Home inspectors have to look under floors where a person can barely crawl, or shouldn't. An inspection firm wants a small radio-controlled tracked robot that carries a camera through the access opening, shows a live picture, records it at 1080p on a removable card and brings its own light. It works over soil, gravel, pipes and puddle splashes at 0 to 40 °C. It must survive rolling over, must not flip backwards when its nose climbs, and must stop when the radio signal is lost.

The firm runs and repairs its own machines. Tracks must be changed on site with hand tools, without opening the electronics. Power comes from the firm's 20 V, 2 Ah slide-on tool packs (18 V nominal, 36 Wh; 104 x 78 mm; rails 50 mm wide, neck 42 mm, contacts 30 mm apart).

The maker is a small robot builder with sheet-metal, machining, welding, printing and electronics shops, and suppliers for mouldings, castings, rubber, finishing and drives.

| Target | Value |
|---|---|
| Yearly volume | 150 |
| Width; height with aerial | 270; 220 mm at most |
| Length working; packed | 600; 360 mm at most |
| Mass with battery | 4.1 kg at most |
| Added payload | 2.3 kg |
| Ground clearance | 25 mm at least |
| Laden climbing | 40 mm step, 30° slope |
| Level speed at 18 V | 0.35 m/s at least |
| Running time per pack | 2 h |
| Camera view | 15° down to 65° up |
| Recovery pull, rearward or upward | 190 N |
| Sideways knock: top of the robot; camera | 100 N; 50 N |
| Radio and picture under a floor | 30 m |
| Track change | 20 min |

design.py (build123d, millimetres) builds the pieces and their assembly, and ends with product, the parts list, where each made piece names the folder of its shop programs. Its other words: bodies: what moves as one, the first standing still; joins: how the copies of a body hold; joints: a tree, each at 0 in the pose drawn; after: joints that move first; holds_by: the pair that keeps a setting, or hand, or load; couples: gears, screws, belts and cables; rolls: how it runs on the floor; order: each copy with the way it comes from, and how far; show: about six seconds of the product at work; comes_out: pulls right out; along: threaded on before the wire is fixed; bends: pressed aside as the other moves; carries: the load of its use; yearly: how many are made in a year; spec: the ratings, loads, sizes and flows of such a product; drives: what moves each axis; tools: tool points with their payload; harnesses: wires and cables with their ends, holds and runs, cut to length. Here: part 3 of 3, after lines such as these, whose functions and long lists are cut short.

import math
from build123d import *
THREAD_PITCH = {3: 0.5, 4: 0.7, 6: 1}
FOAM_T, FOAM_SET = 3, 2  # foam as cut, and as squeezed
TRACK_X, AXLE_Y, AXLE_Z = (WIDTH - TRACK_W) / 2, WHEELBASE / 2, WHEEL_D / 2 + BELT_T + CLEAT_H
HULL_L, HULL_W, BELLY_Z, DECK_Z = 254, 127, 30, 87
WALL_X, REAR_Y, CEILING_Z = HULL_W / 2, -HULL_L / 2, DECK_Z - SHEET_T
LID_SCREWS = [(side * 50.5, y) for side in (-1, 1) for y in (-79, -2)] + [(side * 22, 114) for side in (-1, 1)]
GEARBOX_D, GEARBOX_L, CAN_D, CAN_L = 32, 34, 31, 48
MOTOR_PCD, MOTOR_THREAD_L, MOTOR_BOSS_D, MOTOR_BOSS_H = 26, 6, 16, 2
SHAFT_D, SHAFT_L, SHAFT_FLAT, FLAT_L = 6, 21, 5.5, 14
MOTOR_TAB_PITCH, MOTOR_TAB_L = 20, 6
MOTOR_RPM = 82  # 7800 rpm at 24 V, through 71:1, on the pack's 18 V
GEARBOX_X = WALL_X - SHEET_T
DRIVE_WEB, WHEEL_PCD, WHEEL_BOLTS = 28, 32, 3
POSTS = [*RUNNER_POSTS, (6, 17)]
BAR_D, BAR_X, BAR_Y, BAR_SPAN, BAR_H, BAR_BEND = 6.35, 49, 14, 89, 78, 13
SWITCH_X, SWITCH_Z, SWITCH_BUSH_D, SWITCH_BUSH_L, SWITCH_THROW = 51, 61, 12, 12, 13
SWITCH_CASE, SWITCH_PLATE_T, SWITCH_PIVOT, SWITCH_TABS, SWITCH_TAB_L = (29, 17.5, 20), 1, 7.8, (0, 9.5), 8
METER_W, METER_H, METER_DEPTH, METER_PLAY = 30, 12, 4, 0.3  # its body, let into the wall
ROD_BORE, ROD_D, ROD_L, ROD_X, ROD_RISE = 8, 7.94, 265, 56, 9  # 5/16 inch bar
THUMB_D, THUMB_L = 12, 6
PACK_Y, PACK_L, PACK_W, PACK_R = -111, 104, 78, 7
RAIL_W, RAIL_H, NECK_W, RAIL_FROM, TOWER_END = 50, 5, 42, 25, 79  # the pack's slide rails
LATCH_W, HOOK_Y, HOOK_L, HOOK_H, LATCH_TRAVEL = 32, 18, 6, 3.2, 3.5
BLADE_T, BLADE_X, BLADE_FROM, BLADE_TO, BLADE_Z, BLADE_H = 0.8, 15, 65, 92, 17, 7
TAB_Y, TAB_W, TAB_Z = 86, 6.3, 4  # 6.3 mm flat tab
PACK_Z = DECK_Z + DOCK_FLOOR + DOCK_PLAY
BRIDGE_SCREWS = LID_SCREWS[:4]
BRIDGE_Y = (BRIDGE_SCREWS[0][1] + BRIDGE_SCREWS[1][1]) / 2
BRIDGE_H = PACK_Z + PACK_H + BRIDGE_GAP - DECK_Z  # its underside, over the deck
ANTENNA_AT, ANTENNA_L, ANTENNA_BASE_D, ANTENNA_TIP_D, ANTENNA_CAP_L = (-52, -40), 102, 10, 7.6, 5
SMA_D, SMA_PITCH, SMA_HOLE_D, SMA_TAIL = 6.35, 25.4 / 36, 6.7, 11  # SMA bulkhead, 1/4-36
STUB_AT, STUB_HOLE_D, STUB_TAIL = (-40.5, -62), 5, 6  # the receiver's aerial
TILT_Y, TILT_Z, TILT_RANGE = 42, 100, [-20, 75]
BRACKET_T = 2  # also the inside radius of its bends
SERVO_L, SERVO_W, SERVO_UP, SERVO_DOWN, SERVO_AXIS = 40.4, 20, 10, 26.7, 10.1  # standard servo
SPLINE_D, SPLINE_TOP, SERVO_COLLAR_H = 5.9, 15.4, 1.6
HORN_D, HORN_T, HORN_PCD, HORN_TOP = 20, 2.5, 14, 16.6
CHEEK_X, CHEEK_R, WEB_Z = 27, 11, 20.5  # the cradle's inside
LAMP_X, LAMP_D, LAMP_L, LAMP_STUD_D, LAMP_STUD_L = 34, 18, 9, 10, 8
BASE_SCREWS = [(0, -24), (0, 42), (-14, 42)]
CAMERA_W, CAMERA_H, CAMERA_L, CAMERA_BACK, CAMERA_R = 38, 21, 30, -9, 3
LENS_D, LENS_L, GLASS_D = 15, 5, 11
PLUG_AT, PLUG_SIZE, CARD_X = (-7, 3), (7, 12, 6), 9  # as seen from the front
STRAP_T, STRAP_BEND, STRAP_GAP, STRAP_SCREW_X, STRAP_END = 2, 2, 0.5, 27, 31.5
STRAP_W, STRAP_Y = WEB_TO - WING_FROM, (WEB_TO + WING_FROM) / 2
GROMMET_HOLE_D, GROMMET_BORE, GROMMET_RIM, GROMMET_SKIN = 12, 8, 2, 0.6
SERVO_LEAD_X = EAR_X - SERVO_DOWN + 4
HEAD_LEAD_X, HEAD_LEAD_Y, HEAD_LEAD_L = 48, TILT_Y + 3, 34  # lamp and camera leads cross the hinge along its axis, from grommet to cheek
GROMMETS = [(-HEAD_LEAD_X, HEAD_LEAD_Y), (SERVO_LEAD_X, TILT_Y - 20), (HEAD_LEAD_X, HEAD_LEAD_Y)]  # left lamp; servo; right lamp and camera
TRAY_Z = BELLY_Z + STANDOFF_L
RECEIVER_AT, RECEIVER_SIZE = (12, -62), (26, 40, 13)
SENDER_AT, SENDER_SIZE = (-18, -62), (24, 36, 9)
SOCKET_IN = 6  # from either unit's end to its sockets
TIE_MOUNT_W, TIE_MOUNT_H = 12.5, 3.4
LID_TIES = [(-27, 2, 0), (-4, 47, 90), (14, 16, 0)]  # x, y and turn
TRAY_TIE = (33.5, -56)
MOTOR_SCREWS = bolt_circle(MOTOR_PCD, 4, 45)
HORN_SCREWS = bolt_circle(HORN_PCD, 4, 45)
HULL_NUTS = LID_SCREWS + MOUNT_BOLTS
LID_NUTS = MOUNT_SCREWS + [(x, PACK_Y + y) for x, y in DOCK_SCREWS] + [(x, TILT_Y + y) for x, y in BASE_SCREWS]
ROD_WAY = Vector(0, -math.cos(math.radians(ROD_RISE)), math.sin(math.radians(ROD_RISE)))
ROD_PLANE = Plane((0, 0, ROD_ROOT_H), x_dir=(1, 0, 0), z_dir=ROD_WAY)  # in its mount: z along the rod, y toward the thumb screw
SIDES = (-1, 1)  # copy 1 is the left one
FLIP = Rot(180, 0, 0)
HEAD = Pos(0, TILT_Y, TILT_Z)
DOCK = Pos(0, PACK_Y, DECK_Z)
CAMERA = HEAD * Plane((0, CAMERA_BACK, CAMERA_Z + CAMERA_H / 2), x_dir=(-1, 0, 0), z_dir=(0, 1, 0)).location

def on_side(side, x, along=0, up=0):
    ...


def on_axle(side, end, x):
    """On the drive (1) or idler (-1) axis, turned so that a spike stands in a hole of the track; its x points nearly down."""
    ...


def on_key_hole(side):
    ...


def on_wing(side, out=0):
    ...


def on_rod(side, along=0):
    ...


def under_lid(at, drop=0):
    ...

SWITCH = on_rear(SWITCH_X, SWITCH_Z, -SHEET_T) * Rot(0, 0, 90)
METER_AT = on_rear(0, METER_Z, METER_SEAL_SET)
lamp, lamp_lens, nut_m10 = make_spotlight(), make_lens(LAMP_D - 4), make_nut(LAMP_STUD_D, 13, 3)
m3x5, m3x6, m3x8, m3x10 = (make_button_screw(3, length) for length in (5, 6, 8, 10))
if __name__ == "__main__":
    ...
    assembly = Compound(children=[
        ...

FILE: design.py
        *[HEAD * Pos(s * STRAP_SCREW_X, STRAP_Y, WEB_Z + BRACKET_T + STRAP_T) * m3x6 for s in SIDES],  # Strap screw
        *[on_wing(s) * lamp for s in SIDES],  # Spotlight
        *[on_wing(s, LAMP_L) * lamp_lens for s in SIDES],  # Spotlight lens
        *[on_wing(s, -BRACKET_T) * FLIP * nut_m10 for s in SIDES],  # Spotlight nut
    ])


# ---------------------------------------------------------------- product
def copies(name, count, first=1):
    return [f"{name}-{k}" for k in range(first, first + count)]


def of_side(name, side, each=1):
    return copies(name, each, 1 if side < 0 else each + 1)


def put(names, way=None, travel=30):
    step = {"put": [names] if isinstance(names, str) else names}
    return step | {"from": list(way), "travel": travel} if way else step


def thread(male, d, start, end, pitch=None):
    return {"male": male, "d": d, "pitch": pitch or THREAD_PITCH[d], "from": list(start), "to": list(end)}


def made(name, material, finish, **more):
    return {name: {"folder": name.lower().replace(" ", "_"), "material": material, "finish": finish, **more}}


def unit(name, material, finish, grams, **more):
    return {"bought": name, "material": material, "finish": finish, "grams": grams, **more}


def panel_nut(name, finish, grams, d, height, pitch=1):
    return unit(name, "brass", finish, grams, threads=[thread(False, d, (0, 0, 0), (0, 0, height), pitch)])


def fastener(name, finish="stainless steel"):
    return {"bought": name, "finish": finish}


ABOVE, BELOW, AHEAD, BEHIND, RIGHT, LEFT = (0, 0, 1), (0, 0, -1), (0, 1, 0), (0, -1, 0), (1, 0, 0), (-1, 0, 0)
HAND = {-1: "left", 1: "right"}
SHEET_ALLOY, BAR_ALLOY, BLACK_ANODISED, BLACK_OXIDE = "aluminium 5052-H32", "aluminium 6061-T6", "black anodised", "black oxide"
WHEEL_PLASTIC = "HDPE"
GEAR_MOTOR = "planetary gear motor 32 mm, 24 V, 71:1, 110 rpm, 1 N m at 0.9 A, stall 4.5 A"
SERVO = "metal-geared standard servo 5 V, 0.85 N m at 1.7 A, with round aluminium horn"
BATTERY = "slide-on lithium-ion tool battery 20 V 2 Ah, 36 Wh, with protection circuit and thermistor"
TOGGLE = "toggle switch M12, on-off, SPST, 15 A 28 V DC"
METER = "LED panel voltmeter 5 to 30 V, two-wire, 15 mA"
RECORDER = "1080p recording camera 5 V 2.5 W with video output"
SPOTLIGHT = "LED spotlight 18 mm, 12 V 1.5 W, M10 stud"
PACK_COPIES = ["Battery base-1", "Battery top-1", *copies("Battery contact", 2)]
SWITCH_COPIES = ["Switch case-1", "Switch bush-1", "Switch lever-1", *copies("Switch tab", 2)]

PIECES = {
    **made("Hull", SHEET_ALLOY, BLACK_ANODISED),
    **made("Lid", SHEET_ALLOY, BLACK_ANODISED),
    **made("Lid gasket", "foam", "black foam"),
    **made("Lid stop", SHEET_ALLOY, "aluminium"),
    **made("Handle", "stainless steel 304", "stainless steel"),
    **made("Roll bar", "stainless steel 304", "stainless steel"),
    **made("Bar ferrule", BAR_ALLOY, BLACK_ANODISED),
    **made("Track", "rubber NR", "dark grey rubber"),
    **made("Track ply", "fabric", "dark grey fabric"),
    **made("Track runner", WHEEL_PLASTIC, "black plastic"),
    **made("Drive wheel", WHEEL_PLASTIC, "black plastic"),
    **made("Idler wheel", WHEEL_PLASTIC, "black plastic"),
    **made("Drive hub", "stainless steel 303", "stainless steel"),
    **made("Bearing housing", BAR_ALLOY, BLACK_ANODISED),
    **made("Felt washer", "felt", "grey felt"),
    **made("Idler slide", BAR_ALLOY, BLACK_ANODISED),
    **made("Debris plate", SHEET_ALLOY, "dark grey anodised"),
    **made("Plate post", BAR_ALLOY, BLACK_ANODISED),
    **made("Left rod mount", BAR_ALLOY, BLACK_ANODISED),
    **made("Right rod mount", BAR_ALLOY, BLACK_ANODISED),
    **made("Trailing rod", "aluminium 7075-T6", BLACK_ANODISED),
    **made("Rod collar", BAR_ALLOY, "aluminium"),
    **made("Dock", "PA12", "dark grey plastic"),
    **made("Dock gasket", "foam", "black foam"),
    **made("Voltmeter gasket", "rubber EPDM", "black rubber"),
    **made("Terminal cap", "PA12", "dark grey plastic"),
    **made("Contact blade", "brass C260", "tinned brass"),
    **made("Load bridge", SHEET_ALLOY, BLACK_ANODISED),
    **made("Tilt base", SHEET_ALLOY, BLACK_ANODISED),
    **made("Cradle", SHEET_ALLOY, BLACK_ANODISED),
    **made("Camera strap", SHEET_ALLOY, "grey anodised"),
    **made("Camera pad", "foam", "black foam"),
    **made("Pivot screw", "stainless steel 303", "stainless steel"),
    **made("Tray", SHEET_ALLOY, "aluminium"),
    **made("Receiver pad", "foam", "black foam"),
    **made("Control board", "FR4", "green"),
    "Gearbox": unit(GEAR_MOTOR, "steel and zinc", "steel", 135, threads=[thread(False, 3, (x, y, 0), (x, y, -MOTOR_THREAD_L)) for x, y in MOTOR_SCREWS]),
    "Motor": unit(GEAR_MOTOR, "zinc steel", "grey zinc steel", 133),
    "Motor shaft": unit(GEAR_MOTOR, "steel C45", "steel", 7),
    "Servo case": unit(SERVO, "pa6, glass-filled", "black plastic", 53.8),
    "Servo output": unit(SERVO, "brass", "brass", 1.2, threads=[thread(False, 3, (0, 0, SPLINE_TOP), (0, 0, SPLINE_TOP - 5))]),
    "Servo horn": unit(SERVO, "aluminium", "aluminium", 2.2, threads=[thread(False, 3, (x, y, HORN_TOP), (x, y, HORN_TOP - HORN_T)) for x, y in HORN_SCREWS]),
    "Camera": unit(RECORDER, "ABS", "dark grey plastic", 44),
    "Camera lens": unit(RECORDER, "glass", "clear", 1),
    "Memory card": unit("microSD card 16 GB", "epoxy", "black plastic", 0.3),
    "Camera plug": unit("micro USB plug, angled", "PVC", "grey plastic", 1.5),
    "Spotlight": unit(SPOTLIGHT, "aluminium", BLACK_ANODISED, 7, threads=[thread(True, LAMP_STUD_D, (0, 0, 0), (0, 0, -LAMP_STUD_L), 1)]),
    "Spotlight lens": unit(SPOTLIGHT, "acrylic", "clear", 0.5),
    **dict.fromkeys(("Spotlight nut", "Ferrule nut"), panel_nut("panel nut M10 x 1, 13 across flats", "black nickel", 1.7, LAMP_STUD_D, 3)),
    "Battery base": unit(BATTERY, "PC-ABS", "black plastic", 220),
    "Battery top": unit(BATTERY, "PC-ABS", "#f2c014 plastic", 220),
    "Battery latch": unit(BATTERY, "PC-ABS", "black plastic", 6),
    "Battery contact": unit(BATTERY, "phosphor bronze", "tinned", 1.2, flexible=True),
    "Switch case": unit(TOGGLE, "thermoset plastic", "black plastic", 12),
    "Switch bush": unit(TOGGLE, "brass", "nickel plated", 11, threads=[thread(True, SWITCH_BUSH_D, (0, 0, 0.5), (0, 0, SWITCH_BUSH_L), 1)]),
    "Switch lever": unit(TOGGLE, "brass", "chrome", 5.5),
    "Switch tab": unit(TOGGLE, "brass", "tinned", 0.4),
    "Switch nut": panel_nut("panel nut M12 x 1, 14 across flats", "black nickel", 1.2, SWITCH_BUSH_D, 2.5),
    "Voltmeter": unit(METER, "ABS", "black plastic", 7),
    "Voltmeter window": unit(METER, "acrylic", "#301010 plastic", 0.3),
    "Receiver": unit("radio control receiver 2.4 GHz, serial output, 5 V 0.3 W", "ABS", "black plastic", 14),
    "Video transmitter": unit("video transmitter 5.8 GHz, 12 V 3 W", "aluminium", "aluminium", 16),
    "Antenna socket": unit("SMA bulkhead jack, 1/4-36", "brass", "gold", 3.5, threads=[thread(True, SMA_D, (0, 0, 0.5), (0, 0, 10), SMA_PITCH)]),
    "Antenna nut": panel_nut("SMA panel nut, 1/4-36", "gold", 0.4, SMA_D, 2, SMA_PITCH),
    "Antenna": unit("flexible whip antenna 5.8 GHz, rubber-sheathed, SMA", "brass and rubber", "dark grey rubber", 10, threads=[thread(False, SMA_D, (0, 0, 0), (0, 0, 5), SMA_PITCH)]),
    "Stub aerial": unit("bond-in stub aerial 2.4 GHz with U.FL lead", "PA6", "black plastic", 1.5),
    "Rod cap": unit("vinyl end cap for 5/16 inch rod", "soft PVC", "black plastic", 0.8, flexible=True),
    "Grommet": unit("rubber grommet, blind, for a 12 mm hole, 12 x 8, 2.5 mm panel", "rubber", "black rubber", 1, flexible=True),
    "Idler axle": unit("shoulder screw 8 x 30, M6, ISO 7379, 12.9", "alloy steel", BLACK_OXIDE, 19,
                       threads=[thread(True, 6, (0, 0, -2.6), (0, 0, -11))]),
    "Axle washer": unit("heavy washer 6.4 x 17 x 3, DIN 6340, 350 HV", "hardened steel", BLACK_OXIDE, 4.6),
    "Idler bush": unit("flanged sintered bush 8 x 12 x 12, flange 16 x 2", "sintered bronze SINT-A50, oil-soaked", "bronze", 6.2),
    "Pivot bush": unit("flanged sintered bush 6 x 10 x 6, flange 14 x 2", "sintered bronze SINT-A50, oil-soaked", "bronze", 3),
    "Hub bush": unit("sintered bronze bush 12 x 16 x 12", "sintered bronze SINT-A50, oil-soaked", "bronze", 7),
    "Hub seal": unit("rotary shaft seal 12 x 16 x 3, type G, single lip, nbr", "rubber NBR", "black rubber", 0.6),
    "Key hole plug": unit("rubber grommet, blind, for a 6 mm hole, 2 mm panel, nbr", "rubber NBR", "black rubber", 0.2),
    "Idler seal": unit("V-ring seal V-16A, nbr", "rubber NBR", "black rubber", 0.6),
    "Dust cap": unit("sealing cap 22 x 7, type VK, nbr on steel", "rubber NBR", "black rubber", 3.5),
    "Thumb screw": unit("knurled thumb screw M4 x 6, head 12, with socket and nylon patch", "stainless steel", "stainless steel", 6,
                        threads=[thread(True, 4, (0, 0, 0), (0, 0, -THUMB_L))]),
    **dict.fromkeys(("Tray tie mount", "Lid tie mount"), unit("self-adhesive cable tie mount 12.5 x 12.5", "PA6", "white plastic", 0.3)),
    "Thrust washer": unit("shim ring 8 x 14 x 0.5, DIN 988, A2", "stainless steel", "stainless steel", 0.4),
    "Servo washer": fastener("ISO7089 M3"),
    "Servo nut": fastener("ISO10511 M3"),
    "Wheel washer": fastener("ISO7089 M4"),
    "Wheel screw": fastener("ISO4762 M4x35"),
    "Slide bolt": fastener("ISO4762 M5x12"),
    "Slide washer": fastener("ISO7089 M5"),
    "Slide nut": fastener("CLINCH M5"),
    "Jack screw": fastener("ISO4017 M4x20"),
    "Dock screw": fastener("ISO4762 M3x10"),
    "Motor screw": fastener("ISO4762 M3x12"),
    "Set screw": fastener("ISO4026 M4x3"),
    "Terminal cap screw": fastener("TAPPING 2.9x9.5"),
    "Mount screw": fastener("ISO7380 M3x10", BLACK_OXIDE),
    "Mount bolt": fastener("ISO7380 M4x16", BLACK_OXIDE),
    "Bridge screw": fastener("ISO7380 M4x12", BLACK_OXIDE),
    "Hull nut": fastener("CLINCH M4"),
    "Post stud": fastener("STUD M4x12"),
    **dict.fromkeys(("Lid nut", "Pivot nut", "Strap nut", "Voltmeter nut"), fastener("CLINCH M3")),
    **dict.fromkeys(("Tray standoff", "Board standoff"), fastener("STANDOFF M3x8")),
    **dict.fromkeys(("Spline screw", "Horn screw"), fastener("ISO7380 M3x5")),
    **dict.fromkeys(("Tray screw", "Board screw", "Strap screw"), fastener("ISO7380 M3x6")),
    **dict.fromkeys(("Base screw", "Voltmeter screw"), fastener("ISO7380 M3x8")),
    "Servo screw": fastener("ISO7380 M3x10"),
    **dict.fromkeys(("Handle screw", "Roll bar screw"), fastener("ISO7380 M4x8")),
    **dict.fromkeys(("Lid screw", "Plate screw"), fastener("ISO7380 M4x10", BLACK_OXIDE)),
}

def running_gear_steps(side):
    """One side's motor, wheels, track, runner and debris plate."""
    out, inward, name = (side, 0, 0), (-side, 0, 0), HAND[side]
    inner_bush, outer_bush = of_side("Idler bush", side, 2)
    return [
        {"put": of_side("Gearbox", side) + of_side("Motor", side) + of_side("Motor shaft", side),  # along the hull under the flanges, then out through the wall
         "path": [[-side * (SHAFT_L + 4), 0, 0], [0, 0, 4], [0, -25 if side > 0 else 140, 0], [0, 0, 60]]},
        put(of_side("Felt washer", side), out),
        {"group": f"{name} bearing", "steps": [put(of_side("Bearing housing", side)), put(of_side("Hub bush", side), out), put(of_side("Hub seal", side), out)]},
        put(f"@{name} bearing", out),
        put(of_side("Motor screw", side, 4), out, 50),
        {"group": f"{name} drive", "steps": [
            put(of_side("Drive wheel", side)),
            put(of_side("Drive hub", side), out, 50),
            put(of_side("Wheel washer", side, WHEEL_BOLTS), inward),
            put(of_side("Wheel screw", side, WHEEL_BOLTS), inward, 45)]},
        put(f"@{name} drive", out, 50),
        put(of_side("Set screw", side), Plane(on_axle(side, 1, 0)).x_dir, 40),
        put(of_side("Key hole plug", side), Plane(on_key_hole(side)).z_dir, 40),
        {"group": f"{name} slide", "steps": [put(of_side("Idler slide", side)), put(of_side("Jack screw", side), (0, side, 0))]},
        put(of_side("Plate post", side, 3), out, 60),
        put(f"@{name} slide", out, 60),
        put(of_side("Slide washer", side, 2), out),
        put(of_side("Slide bolt", side, 2), out),
        put(of_side("Axle washer", side), out),
        {"group": f"{name} idler", "steps": [
            put(of_side("Idler wheel", side)),
            put(inner_bush, inward),
            put(outer_bush, out),
            put(of_side("Idler seal", side), inward),
            put(of_side("Idler axle", side), out, 50),
            put(of_side("Thrust washer", side), inward)]},
        put(f"@{name} idler", out, 60),
        put(of_side("Dust cap", side), out),
        {"group": f"{name} track", "steps": [put(of_side("Track ply", side, 2)), {"put": of_side("Track", side), "in_place": "wound"}]},  # and cured
        # An endless loop, walked on over the spikes with the slide pushed in; the jack screw then tensions it and the slide's bolts are tightened
        {"put": [f"@{name} track"], "in_place": "wound"},
        put(of_side("Track runner", side), out, 45),
        put(of_side("Debris plate", side), out),
        put(of_side("Plate screw", side, 3), out),
    ]


HEAD_STEPS = [
    put("Tilt base-1"),
    put("Pivot nut-1", RIGHT, 40),
    put(["Servo case-1", "Servo output-1", "Servo horn-1"], ABOVE),
    put(copies("Servo washer", 4), RIGHT),
    put(copies("Servo screw", 4), RIGHT),
    *[{"put": of_side("Servo nut", end, 2), "path": [[-8, 0, 0], [0, end * 25, 0]]} for end in (-1, 1)],
    {"group": "cradle", "steps": [
        put("Cradle-1"),
        put(copies("Strap nut", 2), BELOW, 8),
        put("Pivot bush-1", RIGHT, 15),
        put("Camera pad-1", ABOVE),
        put(["Camera-1", "Camera lens-1"], ABOVE),
        put("Camera strap-1", ABOVE),
        put(copies("Strap screw", 2), ABOVE),
        put(["Spotlight-1", "Spotlight lens-1"], AHEAD),
        put(["Spotlight-2", "Spotlight lens-2"], AHEAD),
        put(copies("Spotlight nut", 2), BEHIND, 35),
        put(["Memory card-1", "Camera plug-1"], BEHIND)]},
    put("@cradle", ABOVE, 40),
    put(copies("Horn screw", 4) + ["Spline screw-1"], RIGHT),
    put("Pivot screw-1", LEFT),
]

LID_STEPS = [
    put("Lid-1"),
    put(copies("Lid nut", len(LID_NUTS)), BELOW),
    put("Lid gasket-1", BELOW),
    put(copies("Lid stop", len(HULL_NUTS)), BELOW),
    put(copies("Bar ferrule", 4), ABOVE),
    put(copies("Ferrule nut", 4), BELOW),
    put(copies("Grommet", len(GROMMETS)), ABOVE, 10),
    put(copies("Lid tie mount", len(LID_TIES)), BELOW),
    put("Antenna socket-1", BELOW),
    put("Antenna nut-1", ABOVE),
    put("Stub aerial-1", ABOVE),
    put(["Receiver pad-1", "Video transmitter-1"], BELOW),
    put("Receiver-1", BELOW),
    put(["Left rod mount-1", "Right rod mount-1"], ABOVE),
    put(copies("Mount screw", 2), ABOVE),
    put("Dock gasket-1", ABOVE),
    put("Dock-1", ABOVE),
    put(copies("Dock screw", 4), ABOVE, 40),
    put(copies("Contact blade", 2), ABOVE),
    put("Terminal cap-1", ABOVE),
    put("Terminal cap screw-1", ABOVE),
    {"group": "head", "steps": HEAD_STEPS},
    put("@head", ABOVE),
    put(copies("Base screw", len(BASE_SCREWS)), ABOVE, 70),
    put(copies("Roll bar", 2), ABOVE, 70),
    put(copies("Roll bar screw", 4), BELOW),
]

# Every machine screw and panel nut without a lock nut or nylon patch goes in with removable thread locker; the film is not drawn
ORDER = [
    put("Hull-1"),
    *[{"put": copies("Hull nut", 2, first), "path": [[0, 0, -10], inward, [0, 0, 30]]}
      for first, inward in ((1, [20, 0, 0]), (3, [-20, 0, 0]), (5, [0, -20, 0]), (7, [0, 17, 0]))],
    *[{"put": of_side("Slide nut", s, 2), "path": [[-s * 25, 0, 0], [0, 0, 40]]} for s in SIDES],
    *[put(of_side("Post stud", s, 3), (-s, 0, 0), 15) for s in SIDES],
    put(copies("Tray standoff", 4), BELOW),
    put(copies("Voltmeter nut", 2), AHEAD),
    put("Voltmeter gasket-1", BEHIND),
    put(["Voltmeter-1", "Voltmeter window-1"], BEHIND),
    put(copies("Voltmeter screw", 2), BEHIND),
    put("Handle-1", BEHIND),
    put(copies("Handle screw", 2), AHEAD),
    *running_gear_steps(-1),
    {"put": SWITCH_COPIES, "path": [[0, 13, 0], [-1, 0, 2.2], [0, 55, 0], [-30, 0, 0], [0, 0, 50]]},
    {"put": ["Switch nut-1"], "path": [[0, -12, 0], [0, 0, -2.5], [0, -25, 0]]},
    *running_gear_steps(1),
    {"group": "tray", "steps": [
        put("Tray-1"),
        put(copies("Board standoff", 4), BELOW),
        put("Control board-1", ABOVE),
        put(copies("Board screw", 4), ABOVE),
        put("Tray tie mount-1", ABOVE)]},
    put("@tray", ABOVE, 70),
    put(copies("Tray screw", 4), ABOVE, 60),
    {"group": "lid", "steps": LID_STEPS},
    put("@lid", ABOVE, 60),
    put("Load bridge-1", ABOVE, 60),
    put(copies("Lid screw", len(LID_SCREWS[4:])) + copies("Bridge screw", len(BRIDGE_SCREWS)) + copies("Mount bolt", 2), ABOVE, 100),
    put("Antenna-1", ABOVE),
    put(copies("Trailing rod", 2), ROD_WAY),
    put(copies("Thumb screw", 2), ROD_PLANE.y_dir),
    put(copies("Rod collar", 2), ROD_WAY, ROD_L),
    put(copies("Rod cap", 2), ROD_WAY),
    put(PACK_COPIES + ["Battery latch-1"], BEHIND, 125),  # the latch rides up its ramp and drops into the catch
]


def board_plug(ref, **more):
    return {"board": "Control board-1", "ref": ref, **more}


def terminal(on, by, at, out, **more):
    return {"on": on, "by": by, "at": at.position if isinstance(at, Location) else at, "out": out, **more}


def motor_tabs(side):
    tabs = on_side(side, GEARBOX_X - GEARBOX_L - CAN_L - MOTOR_TAB_L + 1.5, AXLE_Y)
    return {name: terminal(*of_side("Motor", side), "solder", tabs * Pos(0, up * MOTOR_TAB_PITCH / 2), (0, -side, 0))
            for name, up in (("upper", 1), ("lower", -1))}


def motor_wires(name):
    return [[f"{name}_A", "bridge.1", "upper.1", "AWG18 yellow silicone", 2], [f"{name}_B", "bridge.2", "lower.1", "AWG18 blue silicone", 2]]


def lid_tie(number, bundle):
    x, y, turn = LID_TIES[number - 1]
    return {"tie": f"Lid tie mount-{number}", "at": [x, y, CEILING_Z - TIE_MOUNT_H - bundle / 2], "along": RIGHT if turn else AHEAD}


def cheek_tie(side, bundle):
    """Round the neck of a cheek, so that no bend or pull reaches plug or lamp."""
    return {"tie": "Cradle-1", "at": [side * (CHEEK_X + BRACKET_T + bundle / 2), TILT_Y, TILT_Z + CHEEK_R + 4], "along": BELOW}


def in_grommet(number):
    return {"by": f"Grommet-{number}", "at": [*GROMMETS[number - 1], DECK_Z + GROMMET_RIM - GROMMET_SKIN / 2], "along": BELOW}


def on_receiver(end):
    return under_lid(RECEIVER_AT, FOAM_T) * Pos(0, end * (RECEIVER_SIZE[1] / 2 - SOCKET_IN), RECEIVER_SIZE[2])


def on_sender(end):
    return under_lid(SENDER_AT) * Pos(0, end * (SENDER_SIZE[1] / 2 - SOCKET_IN), SENDER_SIZE[2])


def pin_to_pin(start, end, gauge, *wires):
    return [[net, f"{start}.{pin}", f"{end}.{pin}", f"AWG{gauge} {colour} silicone", amps] for pin, (net, colour, amps) in enumerate(wires, 1)]


def fanned_out(start, wires):
    return [[net, f"{start}.{pin}", end, f"AWG{gauge} {colour} silicone", amps] for pin, (net, end, gauge, colour, amps) in enumerate(wires, 1)]


def lamp_lead(side):
    return terminal(*of_side("Spotlight", side), "lead", on_wing(side, -LAMP_STUD_L), BEHIND)


HEAD_PLUGS = {  # inline pairs under the lid, by lead: kind, place, and the way toward the head
    "Servo lead": ("Dupont 3", [-25, 32, 72], AHEAD), "Left lamp lead": ("PicoBlade 2", [-37, 29, 77], AHEAD), "Camera lead": ("PicoBlade 6", [19, 47, 77], RIGHT)}


def loom_plug(lead):
    kind, at, way = HEAD_PLUGS[lead]
    return {"by": kind, "at": at, "out": -Vector(way), "mates": f"{lead}.plug"}


def head_plug(lead, mate):
    kind, at, way = HEAD_PLUGS[lead]
    return {"by": kind, "at": at, "out": way, "mates": f"Lid loom.{mate}", "fitted_in_place": True}


LID_WIRES = [  # in the pin order of J6: net, the far end, gauge, colour, amps
    ("+12V", "sender.1", 26, "orange", 0.25), ("GND", "sender.2", 26, "black", 0.25),
    ("+12V", "lamp.1", 26, "orange", 0.13), ("LAMP-", "lamp.2", 26, "blue", 0.13),
    ("+12V", "camera.5", 26, "orange", 0.13), ("LAMP-", "camera.6", 26, "blue", 0.13),
    ("TILT", "servo.3", 26, "yellow", 0.01), ("RADIO", "receiver.3", 26, "white", 0.01),
    ("+5V", "receiver.2", 26, "red", 0.06), ("GND", "receiver.1", 26, "black", 0.06),
    ("+5V", "camera.1", 26, "red", 0.5), ("GND", "camera.3", 26, "black", 0.5),
    ("+5V", "servo.2", 24, "red", 1.7), ("GND", "servo.1", 24, "brown", 1.7),
    ("RECORD", "camera.4", 26, "white", 0.01),
]
CAMERA_WIRES = [  # likewise, from the camera lead's plug; the camera has the USB pin order
    ("+5V", "camera.1", 28, "red", 0.5), ("VIDEO", "camera.2", 28, "yellow", 0.01), ("GND", "camera.5", 28, "black", 0.5),
    ("RECORD", "camera.3", 28, "white", 0.01), ("+12V", "lamp.1", 28, "orange", 0.13), ("LAMP-", "lamp.2", 28, "blue", 0.13),
]

# Rails
#   VBAT  15 to 20 V, 6 A at most: pack > dock blades > J1 > 10 A blade fuse > J2 > main switch, which cuts the drives and all else
#   +12V  0.5 A, from a 3 A converter on VBAT that stops near 15 V
#   +5V   2.3 A at most, from a 3 A converter on VBAT that stops near 15 V
# Loads
#   left gear motor    limited to 2 A  6 A bridge U1, J3            Rear loom
#   right gear motor   limited to 2 A  6 A bridge U2, J4            Right motor lead
#   tilt servo         5 V, 1.7 A      controller's pulse, J6       Lid loom, Servo lead
#   camera             5 V, 0.5 A      record trigger, J6           Lid loom, Camera lead; its video goes straight to the transmitter
#   two spotlights     12 V, 0.13 A    dimmer Q1, J6                Lid loom, Left lamp lead, Camera lead
#   receiver           5 V, 0.06 A     serial input, J6             Lid loom, Receiver aerial; without its signal both tracks stop
#   video transmitter  12 V, 0.25 A    J6                           Lid loom, Video aerial
#   voltmeter          VBAT, 15 mA     0.2 A fuse, J5               Voltmeter lead
# Both radios and their aerial leads stay on the lid. It parts from the hull at J1 and J6, whose leads let it stand on the left track while they are plugged.
# The head's leads are threaded through the grommets first and get their plug housings afterwards.
# Their sleeves are closed silicone tube, with sealant in their upper ends.
HARNESSES = [
    {"name": "Rear loom", "after": "Tray screw-1",
     "ends": {"bridge": board_plug("J3"), **motor_tabs(-1), "inlet": board_plug("J2"),
              **{name: terminal(tab, "spade 6.3", SWITCH * Pos(x, 0, -SWITCH_CASE[2] - 1), AHEAD, row=RIGHT)
                 for name, tab, x in zip(("common", "on"), copies("Switch tab", 2), SWITCH_TABS)}},
     "holds": {"tie": {"tie": "Tray tie mount-1", "at": [*TRAY_TIE, TRAY_Z + BRACKET_T + TIE_MOUNT_H + 3.2], "along": AHEAD}},
     "runs": [["upper", 55, "tie"], ["lower", 52, "tie"], {"via": ["tie", 66, [33, -30, 68], "bridge"], "cover": "twisted"},
              ["common", 47, "tie"], ["on", 52, "tie"], ["tie", 98, [46, -25, 54], [44, 5, 72], "inlet"]],
     "wires": [*motor_wires("LEFT"), ["FUSED", "inlet.1", "common.1", "AWG16 red silicone", 6], ["VBAT", "inlet.3", "on.1", "AWG16 orange silicone", 6]]},
    {"name": "Right motor lead", "after": "Tray screw-1",
     "ends": {"bridge": board_plug("J4"), **motor_tabs(1)},
     "runs": [["upper", 66, [-29, 68, 74], "bridge"], ["lower", 74, [-32, 72, 68], "bridge"]],
     "wires": motor_wires("RIGHT")},
    {"name": "Voltmeter lead", "after": "Tray screw-1",
     "ends": {"board": board_plug("J5"), "meter": terminal("Voltmeter-1", "lead", METER_AT * Pos(0, 0, -METER_DEPTH), AHEAD)},
     "holds": {"tape": {"by": "tape", "on": "Motor-1", "at": [0, -AXLE_Y, AXLE_Z + CAN_D / 2 + 1], "along": AHEAD}},
     "runs": [{"via": ["meter", 19, "tape", 92, [-6, -70, 58], [-9, -38, 64], "board"], "cover": "twisted"}],
     "wires": pin_to_pin("board", "meter", 26, ("GND", "black", 0.02), ("METER", "red", 0.02))},
    {"name": "Battery lead", "after": "Tray screw-1",
     "ends": {"inlet": board_plug("J1"),
              **{name: terminal(*of_side("Contact blade", s), "spade 6.3", DOCK * Pos(s * BLADE_X, TAB_Y, TAB_Z + 8), BELOW)
                 for name, s in (("minus", -1), ("plus", 1))}},
     "holds": {"tie": lid_tie(3, 5)},
     "runs": [["minus", 66, [-6, -15, 66], "tie"], ["plus", 57, [15, -13, 68], "tie"],
              ["tie", 150, [18, 40, 68], [20, 66, 58], [0, 68, 58], [-2, 32, 72], "inlet"]],
     "wires": [["GND", "inlet.1", "minus.1", "AWG16 black silicone", 6], ["BAT+", "inlet.2", "plus.1", "AWG16 red silicone", 6]]},
    {"name": "Video aerial", "after": "Receiver-1",
     "ends": {"sender": terminal("Video transmitter-1", "U.FL", on_sender(-1), BELOW, exit=LEFT),
              "socket": terminal("Antenna socket-1", "lead", [*ANTENNA_AT, CEILING_Z - SMA_TAIL], BELOW)},
     "runs": [["sender", 80, [-33, -68, 70], [-35, -48, 58], [-47, -41, 58], "socket"]],
     "cables": [{"kind": "coax 50 ohm", "d": 1.4, "from": "sender", "to": "socket"}]},
    {"name": "Receiver aerial", "after": "Receiver-1",
     "ends": {"receiver": terminal("Receiver-1", "U.FL", on_receiver(-1), BELOW, exit=LEFT),
              "stub": terminal("Stub aerial-1", "lead", [*STUB_AT, DECK_Z - STUB_TAIL], BELOW)},
     "runs": [["receiver", 70, [-25, -68, 63], "stub"]],
     "cables": [{"kind": "coax 50 ohm", "d": 1.1, "from": "receiver", "to": "stub"}]},
    {"name": "Lid loom", "after": "Roll bar screw-1",
     "ends": {"board": board_plug("J6"),
              "receiver": terminal("Receiver-1", "JST XH 3", on_receiver(1), BELOW, row=RIGHT),
              "sender": terminal("Video transmitter-1", "JST PH 3", on_sender(1), BELOW, row=RIGHT),
              "servo": loom_plug("Servo lead"), "lamp": loom_plug("Left lamp lead"), "camera": loom_plug("Camera lead")},
     "holds": {"root": lid_tie(1, 5), "cross": lid_tie(2, 3.2)},
     "runs": [{"via": ["board", 150, [-40, 3, 66], [-51, -22, 52], [-42, -46, 48], [-29, -34, 56], [-27, -16, 72], "root"], "cover": "braid"},
              {"via": ["receiver", 90, [0, -38, 52], [-20, -30, 68], "root"], "cover": "twisted"},
              {"via": ["sender", 72, [-25, -38, 64], "root"], "cover": "twisted"},
              ["root", 19, "servo"], ["root", 29, "lamp"], ["root", 65, [-22, 40, 79], "cross", 22, "camera"]],
     "wires": [*fanned_out("board", LID_WIRES), ["VIDEO", "camera.2", "sender.3", "AWG26 yellow silicone", 0.01]]},
    {"name": "Servo lead", "after": "Roll bar screw-1",
     "ends": {"plug": head_plug("Servo lead", "servo"), "servo": terminal("Servo case-1", "lead", HEAD * Pos(SERVO_LEAD_X, -SERVO_AXIS), BEHIND, row=RIGHT)},
     "holds": {"grommet": in_grommet(2)},
     "runs": [{"via": ["plug", 65, [-17, 58, 70], [-11, 40, 72], "grommet", 18, "servo"], "cover": "sleeve"}],
     "wires": pin_to_pin("plug", "servo", 24, ("GND", "brown", 1.7), ("+5V", "red", 1.7), ("TILT", "yellow", 0.01))},
    {"name": "Left lamp lead", "after": "Roll bar screw-1",
     "ends": {"plug": head_plug("Left lamp lead", "lamp"), "lamp": lamp_lead(-1)},
     "holds": {"grommet": in_grommet(1), "cheek": cheek_tie(-1, 2.6)},
     "runs": [{"via": ["plug", 26, "grommet", HEAD_LEAD_L, "cheek", 30, "lamp"], "cover": "sleeve"}],
     "wires": pin_to_pin("plug", "lamp", 28, ("+12V", "orange", 0.13), ("LAMP-", "blue", 0.13))},
    {"name": "Camera lead", "after": "Roll bar screw-1",
     "ends": {"plug": head_plug("Camera lead", "camera"), "lamp": lamp_lead(1),
              "camera": terminal("Camera-1", "micro USB", CAMERA * Pos(*PLUG_AT) * Pos(0, -PLUG_SIZE[1] / 2, -PLUG_SIZE[2] / 2), BEHIND,
                                 exit=BELOW, drawn="Camera plug-1")},
     "holds": {"grommet": in_grommet(3), "cheek": cheek_tie(1, 3.4)},
     "runs": [{"via": ["plug", 34, "grommet", HEAD_LEAD_L, "cheek", 29, "lamp"], "cover": "sleeve"},
              {"via": ["camera", 45, [17, 28, 123], [28, 34, 126], "cheek"], "cover": "grey sleeve"}],
     "wires": fanned_out("plug", CAMERA_WIRES)},
]

product = {
    "name": "Tracked crawlspace inspection robot",
    "yearly": 150,
    "pieces": PIECES,
    "bodies": {
        "hull": ["Hull-1"],
        **{f"{HAND[s]} drive wheel": [*of_side("Drive wheel", s), *of_side("Drive hub", s), *of_side("Motor shaft", s), *of_side("Set screw", s),
                                      *of_side("Wheel screw", s, WHEEL_BOLTS), *of_side("Wheel washer", s, WHEEL_BOLTS)] for s in SIDES},
        **{f"{HAND[s]} idler wheel": [*of_side("Idler wheel", s), *of_side("Idler bush", s, 2), *of_side("Idler seal", s), *of_side("Dust cap", s)] for s in SIDES},
        "camera head": ["Cradle-1", "Pivot bush-1", "Servo output-1", "Servo horn-1", "Spline screw-1", *copies("Horn screw", 4), "Camera pad-1",
                        "Camera-1", "Camera lens-1", "Memory card-1", "Camera plug-1", "Camera strap-1", *copies("Strap screw", 2),
                        *copies("Strap nut", 2), *copies("Spotlight", 2), *copies("Spotlight lens", 2), *copies("Spotlight nut", 2)],
        "switch lever": ["Switch lever-1"],
        "battery": PACK_COPIES,
        "battery latch": ["Battery latch-1"],
    },
    "joins": [
        *[[name, "Hull-1", "press"] for name in copies("Hull nut", len(HULL_NUTS)) + copies("Voltmeter nut", 2) + copies("Slide nut", 4)],
        *[[name, "Hull-1", "press"] for name in copies("Post stud", 2 * len(POSTS)) + copies("Tray standoff", 4)],
        *[[name, "Lid-1", "press"] for name in copies("Lid nut", len(LID_NUTS))],
        *[[name, "Tray-1", "press"] for name in copies("Board standoff", 4)],
        *[[name, "Cradle-1", "press"] for name in copies("Strap nut", 2)],
        ["Pivot nut-1", "Tilt base-1", "press"],
        *[[name, *of_side("Idler wheel", s), "press"] for s in SIDES for name in of_side("Idler bush", s, 2)],
        *[[*of_side("Rod cap", s), *of_side("Trailing rod", s), "press"] for s in SIDES],  # dip-moulded vinyl, stretched on by hand
        ["Pivot bush-1", "Cradle-1", "press"],
        *[[*of_side(name, s), *of_side("Bearing housing", s), "press"] for s in SIDES for name in ("Hub bush", "Hub seal")],
        *[[*of_side(name, s), *of_side("Idler wheel", s), "press"] for s in SIDES for name in ("Idler seal", "Dust cap")],
        *[[*of_side("Track", s), name, "overmould"] for s in SIDES for name in of_side("Track ply", s, 2)],
        *[[name, "Dock-1", "glue"] for name in copies("Contact blade", 2)],  # epoxy fills and seals the slits
        *[[name, "Camera-1", "press"] for name in ("Memory card-1", "Camera plug-1")],  # sprung sockets hold them and a hand pulls them out
        *[[*of_side("Rod collar", s), *of_side("Trailing rod", s), "glue"] for s in SIDES],  # retaining compound
        *[[name, "Lid-1", "glue"] for name in copies("Lid stop", len(HULL_NUTS))],
        ["Voltmeter window-1", "Voltmeter-1", "glue"],  # as sold
        *[[*of_side("Spotlight lens", s), *of_side("Spotlight", s), "glue"] for s in SIDES],  # as sold
        ["Stub aerial-1", "Lid-1", "glue"],  # bedded in sealant
        ["Lid gasket-1", "Lid-1", "glue"],  # the foam is self-adhesive
        ["Dock gasket-1", "Lid-1", "glue"],
        ["Camera pad-1", "Cradle-1", "glue"],
        ["Receiver pad-1", "Lid-1", "glue"],
        ["Tray tie mount-1", "Tray-1", "glue"],
        *[[name, "Lid-1", "glue"] for name in copies("Lid tie mount", len(LID_TIES))],
        ["Receiver-1", "Receiver pad-1", "glue"],
        ["Video transmitter-1", "Lid-1", "glue"],  # thermal adhesive: the lid sheds its heat
    ],
    "joints": [
        *[{"name": f"{HAND[s]} {role}", "type": "hinge", "on": "hull", "moves": f"{HAND[s]} {role} wheel",
           "at": [s * TRACK_X, s * end * AXLE_Y, AXLE_Z], "axis": LEFT} for role, end in (("drive", 1), ("idler", -1)) for s in SIDES],
        {"name": "tilt", "type": "hinge", "on": "hull", "moves": "camera head", "at": [0, TILT_Y, TILT_Z], "axis": RIGHT, "range": TILT_RANGE},
        {"name": "main switch", "type": "hinge", "on": "hull", "moves": "switch lever", "at": (SWITCH * Pos(0, 0, SWITCH_PIVOT)).position, "axis": LEFT,
         "range": [0, 2 * SWITCH_THROW], "holds_by": ["Switch lever-1", "Switch bush-1"]},
        {"name": "battery", "type": "slide", "on": "hull", "moves": "battery", "at": [0, PACK_Y + RAIL_FROM, PACK_Z], "axis": BEHIND,
         "range": [0, 90], "comes_out": True, "after": {"latch": LATCH_TRAVEL}, "holds_by": ["Battery latch-1", "Dock-1"]},
        {"name": "latch", "type": "slide", "on": "battery", "moves": "battery latch", "at": [0, PACK_Y + 4, PACK_Z + 12], "axis": ABOVE,
         "range": [0, LATCH_TRAVEL]},  # the pack's own spring returns it
    ],
    "couples": [{"follows": f"{HAND[s]} idler", "drive": f"{HAND[s]} drive", "between": of_side("Idler wheel", s) + of_side("Drive wheel", s),
                 "belt": of_side("Track", s)[0]} for s in SIDES],
    "bends": [of_side("Battery contact", s) + of_side("Contact blade", s) for s in SIDES],
    "drives": [
        *[{"joint": f"{HAND[s]} drive", "by": of_side("Gearbox", s) + of_side("Motor shaft", s), "rated": 1, "peak": 2.5, "speed": 6 * MOTOR_RPM}
          for s in SIDES],
        {"joint": "tilt", "by": ["Servo case-1", "Servo output-1"], "rated": 0.3, "peak": 0.85, "speed": 300},
    ],
    "rolls": {"along": AHEAD, "wheels": [[f"{HAND[s]} drive", *of_side("Drive wheel", s)] for s in SIDES]},
    "tools": [{"on": "Load bridge-1", "at": [0, BRIDGE_Y, DECK_Z + BRIDGE_H + BRACKET_T], "payload_kg": 2.3},
              {"on": "Camera-1", "at": (CAMERA * Pos(0, 0, CAMERA_L + LENS_L)).position, "payload_kg": 0}],
    "carries": [{"on": ["Load bridge-1"], "newtons": 23}],
    "harnesses": HARNESSES,
    "order": ORDER,
    "show": [
        {"move": {"main switch": 2 * SWITCH_THROW}, "seconds": 0.3},
        {"light": True, "seconds": 0.3},
        {"move": {"roll": 450}, "seconds": 1.6},
        {"move": {"tilt": TILT_RANGE[1]}, "seconds": 1},
        {"move": {"tilt": TILT_RANGE[0]}, "seconds": 1.2},
        {"move": {"tilt": 0, "roll": 0}, "seconds": 1.6},
    ],
    "spec": {"grams": 4100, "size": [None, 241, None], "volts": 20, "watts": 18, "run_hours": 2, "loads": [
        {"on": "Handle-1", "newtons": 190, "way": BEHIND},  # three times the laden weight
        {"on": "Handle-1", "newtons": 190, "way": ABOVE},
        {"on": "Roll bar-2", "newtons": 100, "way": RIGHT, "at": [BAR_X, BAR_Y + BAR_SPAN / 2, DECK_Z + BAR_H]},  # a hand or a knock
        {"on": "Trailing rod-2", "newtons": 21, "way": ABOVE, "at": on_rod(1, ROD_L).position},  # three times its share when rearing on a step
        {"on": "Camera-1", "newtons": 50, "way": RIGHT}]},
}
